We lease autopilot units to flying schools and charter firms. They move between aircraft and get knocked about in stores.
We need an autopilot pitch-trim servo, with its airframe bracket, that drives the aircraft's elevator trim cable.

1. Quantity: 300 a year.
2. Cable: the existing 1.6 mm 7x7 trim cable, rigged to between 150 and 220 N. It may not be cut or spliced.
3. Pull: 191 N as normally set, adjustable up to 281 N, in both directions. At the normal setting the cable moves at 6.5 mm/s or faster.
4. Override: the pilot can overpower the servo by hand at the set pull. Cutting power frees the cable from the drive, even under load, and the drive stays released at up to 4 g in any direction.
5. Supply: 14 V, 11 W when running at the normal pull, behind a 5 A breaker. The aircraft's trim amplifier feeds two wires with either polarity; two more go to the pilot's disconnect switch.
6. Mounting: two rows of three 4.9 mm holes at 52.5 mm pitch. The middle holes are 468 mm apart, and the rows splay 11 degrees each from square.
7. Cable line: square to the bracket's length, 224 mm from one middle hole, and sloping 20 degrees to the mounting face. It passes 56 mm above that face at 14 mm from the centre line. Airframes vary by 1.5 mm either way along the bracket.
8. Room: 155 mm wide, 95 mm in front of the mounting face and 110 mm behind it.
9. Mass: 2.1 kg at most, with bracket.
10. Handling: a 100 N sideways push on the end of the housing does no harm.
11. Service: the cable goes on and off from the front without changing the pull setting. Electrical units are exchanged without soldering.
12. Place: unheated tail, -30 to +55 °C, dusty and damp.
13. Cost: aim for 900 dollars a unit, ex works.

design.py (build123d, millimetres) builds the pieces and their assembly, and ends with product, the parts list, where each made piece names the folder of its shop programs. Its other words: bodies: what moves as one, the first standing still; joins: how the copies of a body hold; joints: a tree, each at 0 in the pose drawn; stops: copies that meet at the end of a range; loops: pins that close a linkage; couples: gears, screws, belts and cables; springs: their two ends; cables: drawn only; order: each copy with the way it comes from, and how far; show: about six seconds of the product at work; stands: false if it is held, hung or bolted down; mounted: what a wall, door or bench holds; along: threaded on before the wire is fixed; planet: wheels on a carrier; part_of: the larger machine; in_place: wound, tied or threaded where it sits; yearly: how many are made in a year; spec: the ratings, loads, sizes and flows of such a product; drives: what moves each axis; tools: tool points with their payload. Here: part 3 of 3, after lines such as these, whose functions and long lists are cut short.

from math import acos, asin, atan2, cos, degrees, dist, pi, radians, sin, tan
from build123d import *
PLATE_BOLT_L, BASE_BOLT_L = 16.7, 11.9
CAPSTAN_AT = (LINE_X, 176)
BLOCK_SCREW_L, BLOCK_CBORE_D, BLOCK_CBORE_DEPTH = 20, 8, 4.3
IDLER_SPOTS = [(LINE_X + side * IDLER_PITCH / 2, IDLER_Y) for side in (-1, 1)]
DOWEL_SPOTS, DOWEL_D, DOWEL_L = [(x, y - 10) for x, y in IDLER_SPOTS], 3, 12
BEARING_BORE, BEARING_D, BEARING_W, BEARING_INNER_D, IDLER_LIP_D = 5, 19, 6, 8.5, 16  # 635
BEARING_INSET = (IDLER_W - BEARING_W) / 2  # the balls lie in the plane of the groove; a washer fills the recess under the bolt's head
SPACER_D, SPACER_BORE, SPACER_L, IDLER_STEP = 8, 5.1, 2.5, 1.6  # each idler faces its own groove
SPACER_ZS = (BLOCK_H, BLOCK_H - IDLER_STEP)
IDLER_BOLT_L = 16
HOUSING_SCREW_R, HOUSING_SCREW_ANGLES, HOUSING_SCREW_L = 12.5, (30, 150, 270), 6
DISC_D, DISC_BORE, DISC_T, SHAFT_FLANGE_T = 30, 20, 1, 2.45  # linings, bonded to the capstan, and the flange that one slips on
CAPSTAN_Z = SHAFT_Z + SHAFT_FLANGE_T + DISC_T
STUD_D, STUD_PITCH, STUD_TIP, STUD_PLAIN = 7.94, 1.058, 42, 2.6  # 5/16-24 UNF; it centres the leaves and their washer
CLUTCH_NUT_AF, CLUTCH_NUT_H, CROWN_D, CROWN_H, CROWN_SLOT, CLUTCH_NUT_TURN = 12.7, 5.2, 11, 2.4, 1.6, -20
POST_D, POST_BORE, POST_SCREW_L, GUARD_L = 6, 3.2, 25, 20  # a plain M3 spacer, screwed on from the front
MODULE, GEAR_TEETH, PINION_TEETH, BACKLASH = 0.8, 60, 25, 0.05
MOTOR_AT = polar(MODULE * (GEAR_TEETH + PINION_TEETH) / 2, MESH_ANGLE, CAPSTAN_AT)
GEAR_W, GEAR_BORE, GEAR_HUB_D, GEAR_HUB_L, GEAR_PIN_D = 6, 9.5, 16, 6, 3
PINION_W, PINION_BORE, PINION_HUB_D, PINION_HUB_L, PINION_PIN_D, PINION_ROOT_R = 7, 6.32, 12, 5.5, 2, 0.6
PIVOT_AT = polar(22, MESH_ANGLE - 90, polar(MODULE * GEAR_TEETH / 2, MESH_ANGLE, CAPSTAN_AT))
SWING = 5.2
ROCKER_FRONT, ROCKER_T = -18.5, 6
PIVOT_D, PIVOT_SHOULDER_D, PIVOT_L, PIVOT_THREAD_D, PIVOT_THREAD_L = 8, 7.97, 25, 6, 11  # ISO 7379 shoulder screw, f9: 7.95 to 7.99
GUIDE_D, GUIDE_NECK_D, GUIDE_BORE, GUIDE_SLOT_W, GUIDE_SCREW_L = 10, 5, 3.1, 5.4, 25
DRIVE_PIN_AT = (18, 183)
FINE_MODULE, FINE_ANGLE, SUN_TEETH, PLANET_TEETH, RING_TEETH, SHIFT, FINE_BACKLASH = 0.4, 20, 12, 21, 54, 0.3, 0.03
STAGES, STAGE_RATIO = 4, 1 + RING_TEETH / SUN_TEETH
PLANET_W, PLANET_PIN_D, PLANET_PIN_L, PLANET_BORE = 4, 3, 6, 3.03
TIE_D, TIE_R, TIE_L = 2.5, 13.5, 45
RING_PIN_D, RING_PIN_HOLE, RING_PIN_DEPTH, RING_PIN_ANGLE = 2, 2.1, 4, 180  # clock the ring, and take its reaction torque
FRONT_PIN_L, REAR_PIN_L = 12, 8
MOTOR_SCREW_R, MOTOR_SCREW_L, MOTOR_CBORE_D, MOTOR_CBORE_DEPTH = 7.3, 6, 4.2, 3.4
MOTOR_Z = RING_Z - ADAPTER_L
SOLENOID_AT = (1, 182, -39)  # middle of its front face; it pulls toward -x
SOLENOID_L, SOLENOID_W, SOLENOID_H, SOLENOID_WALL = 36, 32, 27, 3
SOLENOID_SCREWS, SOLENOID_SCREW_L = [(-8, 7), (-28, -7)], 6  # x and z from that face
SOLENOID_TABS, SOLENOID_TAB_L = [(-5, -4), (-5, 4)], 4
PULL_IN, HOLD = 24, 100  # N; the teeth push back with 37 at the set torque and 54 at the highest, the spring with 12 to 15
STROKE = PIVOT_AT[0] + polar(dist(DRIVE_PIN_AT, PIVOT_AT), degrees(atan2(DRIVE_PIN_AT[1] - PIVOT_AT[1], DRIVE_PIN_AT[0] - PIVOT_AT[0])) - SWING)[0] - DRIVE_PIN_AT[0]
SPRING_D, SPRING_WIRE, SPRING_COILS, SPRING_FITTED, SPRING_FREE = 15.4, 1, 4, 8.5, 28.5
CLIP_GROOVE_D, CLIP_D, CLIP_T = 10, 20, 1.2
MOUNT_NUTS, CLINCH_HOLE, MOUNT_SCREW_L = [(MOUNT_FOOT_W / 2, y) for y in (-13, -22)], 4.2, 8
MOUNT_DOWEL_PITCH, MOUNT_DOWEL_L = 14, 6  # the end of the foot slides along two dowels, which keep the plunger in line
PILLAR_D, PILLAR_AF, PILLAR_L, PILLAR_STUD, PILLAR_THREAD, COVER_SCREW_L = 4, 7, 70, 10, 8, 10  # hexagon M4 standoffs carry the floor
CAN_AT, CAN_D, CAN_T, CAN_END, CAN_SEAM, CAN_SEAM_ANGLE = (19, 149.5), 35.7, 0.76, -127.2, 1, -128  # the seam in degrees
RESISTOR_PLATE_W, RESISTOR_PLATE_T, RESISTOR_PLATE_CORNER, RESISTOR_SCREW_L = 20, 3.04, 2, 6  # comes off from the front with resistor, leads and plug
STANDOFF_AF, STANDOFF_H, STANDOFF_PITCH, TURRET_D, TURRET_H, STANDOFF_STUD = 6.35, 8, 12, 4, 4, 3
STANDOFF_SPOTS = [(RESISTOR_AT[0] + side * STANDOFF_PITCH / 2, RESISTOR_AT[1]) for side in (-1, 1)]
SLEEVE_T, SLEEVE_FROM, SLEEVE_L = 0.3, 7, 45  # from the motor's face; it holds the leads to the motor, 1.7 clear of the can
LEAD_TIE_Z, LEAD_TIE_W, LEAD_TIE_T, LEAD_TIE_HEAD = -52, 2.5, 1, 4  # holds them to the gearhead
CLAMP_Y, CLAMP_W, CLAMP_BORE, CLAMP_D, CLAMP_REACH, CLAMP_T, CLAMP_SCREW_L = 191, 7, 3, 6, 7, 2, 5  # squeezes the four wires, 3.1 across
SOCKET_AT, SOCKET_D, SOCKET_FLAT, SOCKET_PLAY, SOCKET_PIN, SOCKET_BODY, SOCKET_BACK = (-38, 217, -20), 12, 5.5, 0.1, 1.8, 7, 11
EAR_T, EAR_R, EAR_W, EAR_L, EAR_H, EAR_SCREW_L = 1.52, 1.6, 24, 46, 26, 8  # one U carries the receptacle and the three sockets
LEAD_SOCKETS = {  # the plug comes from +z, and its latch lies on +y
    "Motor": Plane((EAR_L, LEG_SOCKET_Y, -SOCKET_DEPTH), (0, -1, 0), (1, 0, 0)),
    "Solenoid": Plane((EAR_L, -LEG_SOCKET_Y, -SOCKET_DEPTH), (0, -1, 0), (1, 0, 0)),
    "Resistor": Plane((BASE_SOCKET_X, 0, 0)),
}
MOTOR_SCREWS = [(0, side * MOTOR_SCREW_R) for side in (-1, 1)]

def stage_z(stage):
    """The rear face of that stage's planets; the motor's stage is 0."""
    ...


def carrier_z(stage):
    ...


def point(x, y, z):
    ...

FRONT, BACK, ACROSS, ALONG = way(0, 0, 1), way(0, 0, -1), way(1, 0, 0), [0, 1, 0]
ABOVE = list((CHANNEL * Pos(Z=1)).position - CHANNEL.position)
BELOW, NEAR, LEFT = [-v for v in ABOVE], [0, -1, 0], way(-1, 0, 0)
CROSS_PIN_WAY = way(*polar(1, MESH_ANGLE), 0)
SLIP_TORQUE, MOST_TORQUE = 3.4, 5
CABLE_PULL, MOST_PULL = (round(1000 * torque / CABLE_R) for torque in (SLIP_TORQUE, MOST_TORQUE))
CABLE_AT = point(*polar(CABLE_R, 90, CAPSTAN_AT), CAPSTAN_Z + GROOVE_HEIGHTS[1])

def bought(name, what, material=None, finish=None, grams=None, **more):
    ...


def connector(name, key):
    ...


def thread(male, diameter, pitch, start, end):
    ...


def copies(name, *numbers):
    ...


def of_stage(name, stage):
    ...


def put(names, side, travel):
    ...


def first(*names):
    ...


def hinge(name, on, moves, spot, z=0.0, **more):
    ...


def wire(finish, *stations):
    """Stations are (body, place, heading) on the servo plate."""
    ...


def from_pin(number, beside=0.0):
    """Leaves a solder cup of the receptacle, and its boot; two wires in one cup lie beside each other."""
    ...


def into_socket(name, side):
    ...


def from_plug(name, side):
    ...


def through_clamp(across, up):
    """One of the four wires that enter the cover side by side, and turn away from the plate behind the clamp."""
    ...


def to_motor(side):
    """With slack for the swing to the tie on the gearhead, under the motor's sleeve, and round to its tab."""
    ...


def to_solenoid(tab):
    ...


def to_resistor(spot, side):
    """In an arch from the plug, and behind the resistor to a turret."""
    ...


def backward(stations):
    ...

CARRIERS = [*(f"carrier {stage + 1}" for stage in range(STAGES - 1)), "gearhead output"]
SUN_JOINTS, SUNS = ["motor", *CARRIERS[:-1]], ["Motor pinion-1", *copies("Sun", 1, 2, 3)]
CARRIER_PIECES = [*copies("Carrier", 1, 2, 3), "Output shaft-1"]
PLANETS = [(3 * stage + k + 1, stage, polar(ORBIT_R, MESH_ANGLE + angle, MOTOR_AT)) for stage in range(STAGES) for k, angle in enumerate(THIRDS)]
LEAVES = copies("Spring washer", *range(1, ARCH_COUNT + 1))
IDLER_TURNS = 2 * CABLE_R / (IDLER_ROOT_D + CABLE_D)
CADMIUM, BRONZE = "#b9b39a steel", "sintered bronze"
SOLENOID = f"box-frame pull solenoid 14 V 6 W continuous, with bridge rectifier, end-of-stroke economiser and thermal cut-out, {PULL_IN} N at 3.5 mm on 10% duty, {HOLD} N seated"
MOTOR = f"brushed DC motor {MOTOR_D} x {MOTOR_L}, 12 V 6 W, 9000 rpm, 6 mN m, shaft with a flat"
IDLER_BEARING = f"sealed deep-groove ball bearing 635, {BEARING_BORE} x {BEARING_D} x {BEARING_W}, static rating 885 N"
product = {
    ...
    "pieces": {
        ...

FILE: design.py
        **bought("Plate washer", "AN960-10 washer", "steel", CADMIUM, 0.9),
        **bought("Plate nut washer", "AN960-10L washer", "steel", CADMIUM, 0.5),
        **bought("Base nut washer", "AN960-10L washer", "steel", CADMIUM, 0.5),
        **bought("Inspection label", "self-adhesive foil label, 20 mm", "PET", "#e8e4b8 plastic", 0.05),
        **bought("Block dowel", f"ISO2338 {DOWEL_D}x{DOWEL_L}"),
        **bought("Block screw", f"ISO4762 M4x{BLOCK_SCREW_L}"),
        **bought("Block nut", "ISO10511 M4"),
        **bought("Idler bearing inner", IDLER_BEARING, "steel", "steel", 2),
        **bought("Idler bearing outer", IDLER_BEARING, "steel", "steel", 6.6),
        **bought("Idler washer", f"shim washer {BEARING_BORE} x {SPACER_D} x {BEARING_INSET:g}", "stainless steel", "stainless steel", 0.1),
        **bought("Idler bolt", f"ISO4017 M5x{IDLER_BOLT_L}"),
        **bought("Keeper pin", "slotted spring pin 3/32 x 5/8", "spring steel", "#5e4d42 steel", 0.4),
        **bought("Cable guard", f"plain round spacer for M3, {POST_D} x {GUARD_L}", "stainless steel", "stainless steel", 3.2),
        **bought("Post screw", f"ISO7045 M3x{POST_SCREW_L}"),
        **bought("Cover pillar", f"hexagon male-female standoff M4, {PILLAR_AF} across flats, {PILLAR_L} long", "aluminium", "aluminium", 8.1,
                 threads=[thread(True, PILLAR_D, 0.7, PILLAR_STUD, 0), thread(False, PILLAR_D, 0.7, -PILLAR_L, PILLAR_THREAD - PILLAR_L)]),
        **bought("Pillar nut", "ISO10511 M4"),
        **bought("Housing screw", f"ISO7045 M3x{HOUSING_SCREW_L}"),
        **bought("Shaft bush", "oil-filled flanged bush 3/8 x 1/2 x 5/16", BRONZE, "bronze", 3.5),
        **bought("Capstan bush", "dry graphite-bronze plain bush 3/8 x 1/2 x 5/16", BRONZE, "bronze", 2.9),  # no oil beside the friction discs
        **bought("Friction disc", f"moulded clutch lining {DISC_D} x {DISC_BORE} x {DISC_T}, ground flat, friction 0.35 on steel", "friction lining", "#4a3a2c plastic", 0.7),
        **bought("Stud washer", "AN960-516L washer", "steel", "#77736a steel", 0.7),
        **bought("Clutch nut", "thin all-metal lock nut 5/16-24 with a slotted crown", "steel", CADMIUM, 3, threads=[thread(False, STUD_D, STUD_PITCH, 0, CLUTCH_NUT_H)]),
        **bought("Gear pin", f"ISO 8750 coiled spring pin {GEAR_PIN_D} x {GEAR_HUB_D}", "spring steel", "blackened steel", 0.7),
        **bought("Pinion pin", f"ISO 8750 coiled spring pin {PINION_PIN_D} x {PINION_HUB_D}", "spring steel", "blackened steel", 0.2),
        **bought("Pivot screw", "ISO 7379 hardened shoulder screw 8 x 25, M6", "steel", "blackened steel", 17, threads=[thread(True, PIVOT_THREAD_D, 1, 0, -PIVOT_THREAD_L)]),
        **bought("Guide washer", "ISO7089 M3"),
        **bought("Guide screw", f"ISO4762 M3x{GUIDE_SCREW_L}"),
        **bought("Output bush", "oil-filled flanged bush 1/4 x 3/8 x 1/2", BRONZE, "bronze", 3.6),
        **bought("Tie screw", f"ISO4762 M{TIE_D}x{TIE_L}"),
        **bought("Front ring pin", f"ISO 8750 coiled spring pin {RING_PIN_D} x {FRONT_PIN_L}", "spring steel", "blackened steel", 0.2),
        **bought("Rear ring pin", f"ISO 8750 coiled spring pin {RING_PIN_D} x {REAR_PIN_L}", "spring steel", "blackened steel", 0.15),
        **bought("Planet pin", f"ISO 8734 hardened dowel pin {PLANET_PIN_D} x {PLANET_PIN_L}", "hardened steel", "steel", 0.3),
        **bought("Motor", MOTOR, "steel", "zinc steel", 80, threads=[thread(False, 2, 0.4, (x, y, 0), (x, y, -4)) for x, y in MOTOR_SCREWS]),
        **bought("Motor armature", MOTOR, "steel", "copper", 35),
        **bought("Motor screw", f"ISO4762 M2x{MOTOR_SCREW_L}"),
        **bought("Lead sleeve", f"polyolefin heat-shrink sleeve, {SLEEVE_L} long", "HDPE", "black plastic", 1.3),
        **bought("Lead tie", f"nylon cable tie, {LEAD_TIE_W} wide", "PA6", "white plastic", 0.4),
        **bought("Bracket dowel", f"ISO2338 {DOWEL_D}x{MOUNT_DOWEL_L}"),
        **bought("Clinch nut", "CLINCH M3"),
        **bought("Bracket screw", f"ISO7045 M3x{MOUNT_SCREW_L}"),
        **bought("Solenoid", SOLENOID, "steel", "zinc steel", 135,
                 threads=[thread(False, 3, 0.5, (x, SOLENOID_W / 2, z), (x, SOLENOID_W / 2 - SOLENOID_WALL, z)) for x, z in SOLENOID_SCREWS]),
        **bought("Plunger", SOLENOID, "steel", "nickel", 35),
        **bought("Plunger clip", f"DIN6799 {CLIP_GROOVE_D}"),
        **bought("Solenoid screw", f"ISO10642 M3x{SOLENOID_SCREW_L}"),
        **bought("Cover screw", f"ISO7045 M4x{COVER_SCREW_L}"),
        **bought("Cover grommet", "split rubber grommet for a 6.35 hole, 0.9 wall", "rubber NBR", "black rubber", 0.2),
        **bought("Cable clamp", f"nylon P-clip, {CLAMP_BORE} mm", "PA6", "white plastic", 0.3),
        **bought("Clamp screw", f"ISO7045 M3x{CLAMP_SCREW_L}"),

        **bought("Rate resistor", "wirewound tube resistor 8.2 ohm 10 W", "ceramic", "#dcd9b4 paint", 6),
        **bought("Resistor band", "wirewound tube resistor 8.2 ohm 10 W", "copper", "#7d6257 steel", 0.6),
        **bought("Standoff terminal", "insulated standoff terminal, forked, M3 stud", "brass", "white plastic", 1.5, threads=[thread(True, 3, 0.5, 0, -STANDOFF_STUD)]),  # brass in a moulded body
        **bought("Resistor plate screw", f"ISO7045 M3x{RESISTOR_SCREW_L}"),
        **bought("Receptacle bracket screw", f"ISO7045 M3x{EAR_SCREW_L}"),
        **bought("Receptacle", "keyed 4-pin circular panel socket, 12 mm, 5 A", "brass", "nickel", 7, threads=[thread(True, SOCKET_D, 1, 0, SOCKET_BODY)]),
        **bought("Receptacle nut", "panel nut M12 x 1", "brass", "nickel", 1.7, threads=[thread(False, SOCKET_D, 1, 0, 2.5)]),
        **bought("Receptacle boot", "polyolefin heat-shrink boot for a 12 mm connector", "HDPE", "black plastic", 0.4),
        **connector("Motor", "A"),
        **connector("Solenoid", "B"),
        **connector("Resistor", "C"),
    },
    "bodies": {
        "frame": ["Airframe plate-1"],
        "shaft": ["Capstan shaft-1", "Capstan gear-1", "Gear pin-1", "Pressure washer-1", *LEAVES, "Stud washer-1", "Clutch nut-1"],
        "capstan": ["Capstan-1", "Capstan bush-1", *copies("Friction disc", 1, 2)],
        **{f"idler {n}": [f"Idler-{n}", f"Idler bearing outer-{n}"] for n in (1, 2)},
        "plunger": ["Plunger-1", "Plunger clip-1"],
        "rocker": ["Rocker-1", "Rocker hub-1", "Drive pin-1", "Gearhead nose-1", "Output bush-1", "Ring gear-1", "Motor adapter-1", "Wear washer-1", "Motor-1",
                   *copies("Tie screw", 1, 2, 3), *copies("Motor screw", 1, 2), "Front ring pin-1", "Rear ring pin-1", "Lead sleeve-1", "Lead tie-1"],
        "gearhead output": ["Output shaft-1", "Pinion-1", "Pinion pin-1", *of_stage("Planet pin", STAGES - 1)],
        **{CARRIERS[stage]: [CARRIER_PIECES[stage], SUNS[stage + 1], *of_stage("Planet pin", stage)] for stage in range(STAGES - 1)},
        "rotor": ["Motor armature-1", "Motor pinion-1"],
        **{f"planet {n}": [f"Planet-{n}"] for n, _, _ in PLANETS},
    },
    # Screws in tapped holes are set with threadlocker, which is not listed as a join: the pillars with a strong grade, the screws of cover, guard and resistor plate with a weak one
    "joins": [
        ["Inspection label-1", "Servo plate-1", "glue"],
        *[[pin, "Servo plate-1", "press"] for pin in copies("Block dowel", 1, 2) + copies("Bracket dowel", 1, 2)],
        *[[pin, "Idler block-1", "press"] for pin in copies("Keeper pin", 1, 2, 3, 4)],
        *[[f"Idler bearing outer-{n}", f"Idler-{n}", "glue"] for n in (1, 2)],  # epoxy
        *[[sleeve, "Bearing housing-1", "press"] for sleeve in copies("Shaft bush", 1, 2)],
        ["Capstan bush-1", "Capstan-1", "press"],
        *[[lining, "Capstan-1", "glue"] for lining in copies("Friction disc", 1, 2)],  # epoxy, so that both slip on stainless steel
        ["Gear pin-1", "Capstan gear-1", "press"], ["Gear pin-1", "Capstan shaft-1", "press"],
        ["Pinion pin-1", "Pinion-1", "press"], ["Pinion pin-1", "Output shaft-1", "press"],
        ["Rocker hub-1", "Rocker-1", "press"], ["Drive pin-1", "Rocker-1", "press"],
        ["Output bush-1", "Gearhead nose-1", "press"],
        ["Front ring pin-1", "Ring gear-1", "press"], ["Rear ring pin-1", "Ring gear-1", "press"],
        ["Motor pinion-1", "Motor armature-1", "glue"],  # retaining compound
        ["Lead sleeve-1", "Motor-1", "press"], ["Receptacle boot-1", "Receptacle-1", "press"],  # shrunk on
        ["Lead tie-1", "Ring gear-1", "tie"],
        *[[SUNS[stage + 1], CARRIER_PIECES[stage], "press"] for stage in range(STAGES - 1)],
        *[[f"Planet pin-{n}", CARRIER_PIECES[stage], "press"] for n, stage, _ in PLANETS],
        *[[nut, "Solenoid bracket-1", "press"] for nut in copies("Clinch nut", 1, 2)],
        *[[nut, "Receptacle bracket-1", "press"] for nut in copies("Clinch nut", 3, 4)],
        *[[f"{name} socket-1", other, "snap"] for name in LEAD_SOCKETS for other in ("Receptacle bracket-1", f"{name} plug-1")],
        ["Floor doubler-1", "Cover-1", "weld"],  # TIG tacks round its edge
        ["Drive can-1", "Floor doubler-1", "weld"], ["Can cap-1", "Drive can-1", "weld"],  # TIG
        *[[band, "Rate resistor-1", "crimp"] for band in copies("Resistor band", 1, 2)],
        *[[f"Resistor band-{n}", f"Standoff terminal-{n}", "solder"] for n in (1, 2)],
    ],
    "joints": [
        hinge("capstan", "frame", "shaft", CAPSTAN_AT),
        hinge("clutch slip", "shaft", "capstan", CAPSTAN_AT, CAPSTAN_Z, holds_by=["Friction disc-2", "Pressure washer-1"]),
        *[hinge(f"idler {n}", "frame", f"idler {n}", spot, z + SPACER_L) for n, spot, z in zip((1, 2), IDLER_SPOTS, SPACER_ZS)],
        {"name": "solenoid", "type": "slide", "on": "frame", "moves": "plunger", "at": point(*SOLENOID_AT), "axis": ACROSS, "range": [0, round(STROKE, 1)]},
        hinge("engage", "frame", "rocker", PIVOT_AT, ROCKER_FRONT, range=[-SWING, 0]),
        # The first three carriers have no bearing and centre on their planets
        *[hinge(name, "rocker", name, MOTOR_AT, carrier_z(stage)) for stage, name in enumerate(CARRIERS)],
        hinge("motor", "rocker", "rotor", MOTOR_AT, MOTOR_Z),
        *[hinge(f"planet {n}", CARRIERS[stage], f"planet {n}", spot, stage_z(stage)) for n, stage, spot in PLANETS],
    ],
    "loops": [{"between": ["plunger", "rocker"], "type": "slot", "at": point(*DRIVE_PIN_AT, SOLENOID_AT[2]), "axis": FRONT, "along": ALONG}],
    "stops": [{"joint": "engage", "at": angle, "between": ["Rocker-1", "Guide post-1"]} for angle in (0, -SWING)],
    "couples": [
        # The first pair is coupled only while the solenoid holds it in mesh
        {"follows": "gearhead output", "drive": "capstan", "ratio": -GEAR_TEETH / PINION_TEETH, "between": ["Pinion-1", "Capstan gear-1"]},
        *[{"follows": SUN_JOINTS[stage], "drive": CARRIERS[stage], "ratio": STAGE_RATIO, "planet": True, "between": [SUNS[stage], of_stage("Planet", stage)[0]]} for stage in range(STAGES)[::-1]],
        *[{"follows": f"planet {n}", "drive": CARRIERS[stage], "ratio": -RING_TEETH / PLANET_TEETH, "planet": True, "between": [f"Planet-{n}", "Ring gear-1"]} for n, stage, _ in PLANETS],
    ],
    "springs": [{"copy": "Return spring-1", "from": ["frame", point(*SOLENOID_AT)], "to": ["plunger", point(SOLENOID_AT[0] + SPRING_FITTED, *SOLENOID_AT[1:])]}],
    "drives": [
        {"joint": "capstan", "by": ["Motor-1", "Motor armature-1"], "rated": SLIP_TORQUE, "peak": MOST_TORQUE, "speed": 24, "brake": False},  # the clutch sets the torque
        {"joint": "solenoid", "by": ["Solenoid-1", "Plunger-1"], "rated": PULL_IN, "peak": HOLD, "speed": 40, "brake": False},  # at full stroke, and seated
    ],
    # The aircraft's trim cable crosses the plate: half a turn in one groove, round both idlers, half a turn in the other.
    # Greased, at a friction of 0.1, the vee grooves grip to 5.1 N m with the cable rigged to 150 N, and to 7.6 N m at 220 N: the clutch slips first.
    "tools": [{"on": "Capstan-1", "at": CABLE_AT, "payload_kg": round(CABLE_PULL / 9.81)}],
    # Supply: the aircraft's 14 V bus, through a 5 A breaker and the remote trim amplifier, which feeds pins 1 and 2 either way round. All wires are 22 AWG (5 A).
    # Motor, 0.35 A at the set torque, 1.3 A stalled: pin 1 - red - resistor's plug - rate resistor - orange - motor's plug - motor - black - pin 2.
    # Solenoid, 4.5 A until its plunger seats and 0.4 A held: pin 1 - white - solenoid's plug - coil - blue - pin 3 - the pilot's disconnect switch - pin 4 - link - pin 2.
    # The coil so has current only while the motor turns. Teeth that land tip on tip slide off within 0.1 s, and are home within 0.25 s; only then does the economiser cut in.
    # When the amplifier stops or the switch opens, the spring throws the pinion out. The servo has no brake, encoder or board of its own.
    "cables": [
        wire("red plastic", *from_pin(1, 0.46), *into_socket("Resistor", -1)),
        wire("orange plastic", *backward(into_socket("Resistor", 1)), *into_socket("Motor", 1)),
        wire("black plastic", *from_pin(2), *into_socket("Motor", -1)),
        wire("white plastic", *from_pin(1, -0.46), *into_socket("Solenoid", -1)),
        wire("blue plastic", *from_pin(3), *into_socket("Solenoid", 1)),
        wire("grey plastic", *[("frame", (SOCKET_AT[0] + SOCKET_BACK - 1, SOCKET_AT[1] + SOCKET_PIN, SOCKET_AT[2] + up * SOCKET_PIN / 2), (0, 0, 1)) for up in (-1, 1)]),
        wire("red plastic", *from_plug("Resistor", -1), *to_resistor(STANDOFF_SPOTS[1], -1)),
        wire("orange plastic", *from_plug("Resistor", 1), *to_resistor(STANDOFF_SPOTS[0], 1)),
        wire("orange plastic", *from_plug("Motor", 1), *through_clamp(-1, 1), *to_motor(1)),
        wire("black plastic", *from_plug("Motor", -1), *through_clamp(1, 1), *to_motor(-1)),
        wire("white plastic", *from_plug("Solenoid", -1), *through_clamp(1, -1), *to_solenoid(SOLENOID_TABS[1])),
        wire("blue plastic", *from_plug("Solenoid", 1), *through_clamp(-1, -1), *to_solenoid(SOLENOID_TABS[0])),
    ],
    "order": [
        *[{"group": CARRIERS[stage], "steps": [first(CARRIER_PIECES[stage]), put(of_stage("Planet pin", stage), BACK, 10), *([put(SUNS[stage + 1], FRONT, 10)] if stage < STAGES - 1 else [])]} for stage in range(STAGES)],
        {"group": "nose", "steps": [first("Gearhead nose-1"), put("Output bush-1", BACK, 15)]},
        {"group": "rocker", "steps": [first("Rocker-1"), put("Rocker hub-1", FRONT, 10), put("Drive pin-1", BACK, 10)]},
        {"group": "ring", "steps": [first("Ring gear-1"), put("Front ring pin-1", FRONT, 10), put("Rear ring pin-1", BACK, 10)]},
        {"group": "motor", "steps": [  # it comes with its leads and their plug
            first("Motor-1", "Motor armature-1"), put("Lead sleeve-1", BACK, 60), put("Motor pinion-1", FRONT, 10), put("Motor adapter-1", FRONT, 15), put(copies("Motor screw", 1, 2), FRONT, 12)]},
        # The stages are stacked in the open from the output end, each planet on its pin, and pins, teeth and faces are greased stage by stage. The ring then slides over them all.
        {"group": "gearmotor", "steps": [
            first("@nose"), *[step for stage in range(STAGES)[::-1] for step in (put("@" + CARRIERS[stage], BACK, 35), put(of_stage("Planet", stage), BACK, 10))],
            put("@ring", BACK, 45), put("Wear washer-1", BACK, 10), put("@motor", BACK, 15),
            put("@rocker", FRONT, 45), put(copies("Tie screw", 1, 2, 3), FRONT, 60), put("Pinion-1", FRONT, 20), put("Pinion pin-1", CROSS_PIN_WAY, 20),
            {"put": ["Lead tie-1"], "in_place": "tied"}]},
        {"group": "housing", "steps": [first("Bearing housing-1"), put("Shaft bush-1", FRONT, 10), put("Shaft bush-2", BACK, 10)]},
        {"group": "block", "steps": [first("Idler block-1"), put(copies("Keeper pin", 1, 2, 3, 4), FRONT, 15)]},
        *[{"group": f"idler {n}", "steps": [first(f"Idler-{n}"), put([f"Idler bearing inner-{n}", f"Idler bearing outer-{n}"], FRONT, 10)]} for n in (1, 2)],
        {"group": "capstan", "steps": [first("Capstan-1"), put("Capstan bush-1", FRONT, 15), put("Friction disc-1", BACK, 10), put("Friction disc-2", FRONT, 10)]},
        {"group": "solenoid bracket", "steps": [first("Solenoid bracket-1"), put(copies("Clinch nut", 1, 2), BACK, 5)]},
        {"group": "solenoid", "steps": [first("Solenoid-1", "Plunger-1"), put("Return spring-1", ACROSS, 25), put("Plunger clip-1", NEAR, 20)]},
        {"group": "resistor", "steps": [first("Rate resistor-1", *copies("Resistor band", 1, 2))]},
        {"group": "resistor unit", "steps": [  # soldered on the bench, with its leads and their plug
            first("Resistor plate-1"), put(copies("Standoff terminal", 1, 2), FRONT, 20), put("@resistor", FRONT, 30)]},
        {"group": "harness", "steps": [  # wired and tested on the bench
            first("Receptacle bracket-1"), put(copies("Clinch nut", 3, 4), BACK, 30), put("Receptacle-1", LEFT, 20),
            *[{"put": [name], "path": [[15 * v for v in ACROSS], [30 * v for v in BACK]]} for name in ("Receptacle nut-1", "Receptacle boot-1")],
            put(["Motor socket-1", "Solenoid socket-1"], ACROSS, 15), put("Resistor socket-1", FRONT, 15)]},
        {"group": "cover", "steps": [first("Cover-1"), put("Floor doubler-1", BACK, 10), put("Drive can-1", BACK, 10), put("Can cap-1", BACK, 10)]},
        {"group": "servo", "steps": [
            first("Servo plate-1"), put(copies("Block dowel", 1, 2), FRONT, 15), put(copies("Bracket dowel", 1, 2), BACK, 15),
            put("@housing", FRONT, 35), put(copies("Housing screw", 1, 2, 3), FRONT, 20),
            put("@block", FRONT, 30), put(copies("Block screw", 1, 2, 3, 4), FRONT, 30), put(copies("Block nut", 1, 2, 3, 4), BACK, 15),
            put(copies("Cover pillar", 1, 2, 3), BACK, 15), put("Pillar nut-1", FRONT, 15),
            put("Capstan shaft-1", FRONT, 50), put("Capstan gear-1", BACK, 20), put("Gear pin-1", ACROSS, 40),
            put("@capstan", FRONT, 35), put("Pressure washer-1", FRONT, 25), *[put(leaf, FRONT, 25) for leaf in LEAVES], put("Stud washer-1", FRONT, 20),
            put("Clutch nut-1", FRONT, 20),  # the linings are run in before the slip torque is set
            put("Cable guard-1", FRONT, 30), put("Post screw-1", FRONT, 35),
            put(copies("Idler spacer", 1, 2), FRONT, 20), put("@idler 1", FRONT, 20), put("@idler 2", FRONT, 20),
            put(copies("Idler washer", 1, 2), FRONT, 20), put(copies("Idler bolt", 1, 2), FRONT, 30),
            # The pivot, the guide slot and the final pair take the gearhead's grease.
            put("Guide post-1", BACK, 25), put("@gearmotor", BACK, 30), put("Pivot screw-1", BACK, 130), put("Guide washer-1", BACK, 110), put("Guide screw-1", BACK, 130),
            put("@solenoid bracket", LEFT, 50), put(copies("Bracket screw", 1, 2), FRONT, 20),
            put("@solenoid", BACK, 110), put(copies("Solenoid screw", 1, 2), ALONG, 15),
            put("@resistor unit", FRONT, 30), put(copies("Resistor plate screw", 1, 2), FRONT, 20),
            put("@harness", BACK, 30), put(copies("Receptacle bracket screw", 1, 2), FRONT, 20),
            put(["Motor plug-1", "Solenoid plug-1"], ACROSS, 12), put("Resistor plug-1", FRONT, 12),
            put("Cable clamp-1", BACK, 30), put("Clamp screw-1", BACK, 30), put("Inspection label-1", FRONT, 10)]},
        first("Airframe plate-1"),
        put(copies("Wedge strap", 1, 2), ABOVE, 20),
        *[{"put": copies("Base bolt", *numbers), "path": [[(BASE_BOLT_L + 0.2) * v for v in ABOVE], [40 * v for v in side]]} for numbers, side in (((1, 2), NEAR), ((3, 4), ALONG))],
        put(copies("Base nut washer", 1, 2, 3, 4), BELOW, 20), put(copies("Base nut", 1, 2, 3, 4), BELOW, 20),
        put("@servo", FRONT, 140),
        *[put(copies(name, *numbers), side, 40) for name in ("Plate nut washer", "Plate nut") for numbers, side in (((1, 2), NEAR), ((3, 4), ALONG))],
        put(copies("Plate washer", 1, 2, 3, 4), FRONT, 10), put(copies("Plate bolt", 1, 2, 3, 4), FRONT, 25),
        put("@cover", BACK, 130), put(copies("Cover screw", 1, 2, 3), BACK, 70),
        put("Cover grommet-1", ALONG, 10),  # it is clipped round the wires beforehand, and the cover's slot slides over it
    ],
    "show": [
        {"move": {"capstan": 72, "idler 1": -72 * IDLER_TURNS, "idler 2": -72 * IDLER_TURNS}, "seconds": 3, "steady": True},
        {"move": {"capstan": 24, "idler 1": -24 * IDLER_TURNS, "idler 2": -24 * IDLER_TURNS}, "seconds": 2, "steady": True},
        {"move": {"clutch slip": 180, "idler 1": -204 * IDLER_TURNS, "idler 2": -204 * IDLER_TURNS}, "seconds": 1},
        {"move": {"solenoid": round(STROKE, 1)}, "seconds": 0.2},
        {"move": {"solenoid": 0}, "seconds": 0.2},
    ],
    "spec": {
        "grams": 1600,
        "volts": 14,
        "watts": 11,
        "loads": [{"joint": "capstan", "newton_metres": MOST_TORQUE}, {"on": "Capstan-1", "newtons": MOST_PULL, "way": ACROSS, "at": CABLE_AT},
                  {"on": "Drive pin-1", "newtons": HOLD, "way": LEFT, "at": point(*DRIVE_PIN_AT, SOLENOID_AT[2])},
                  {"on": "Can cap-1", "newtons": 100, "way": ACROSS, "at": point(*CAN_AT, CAN_END)}],
    },
}
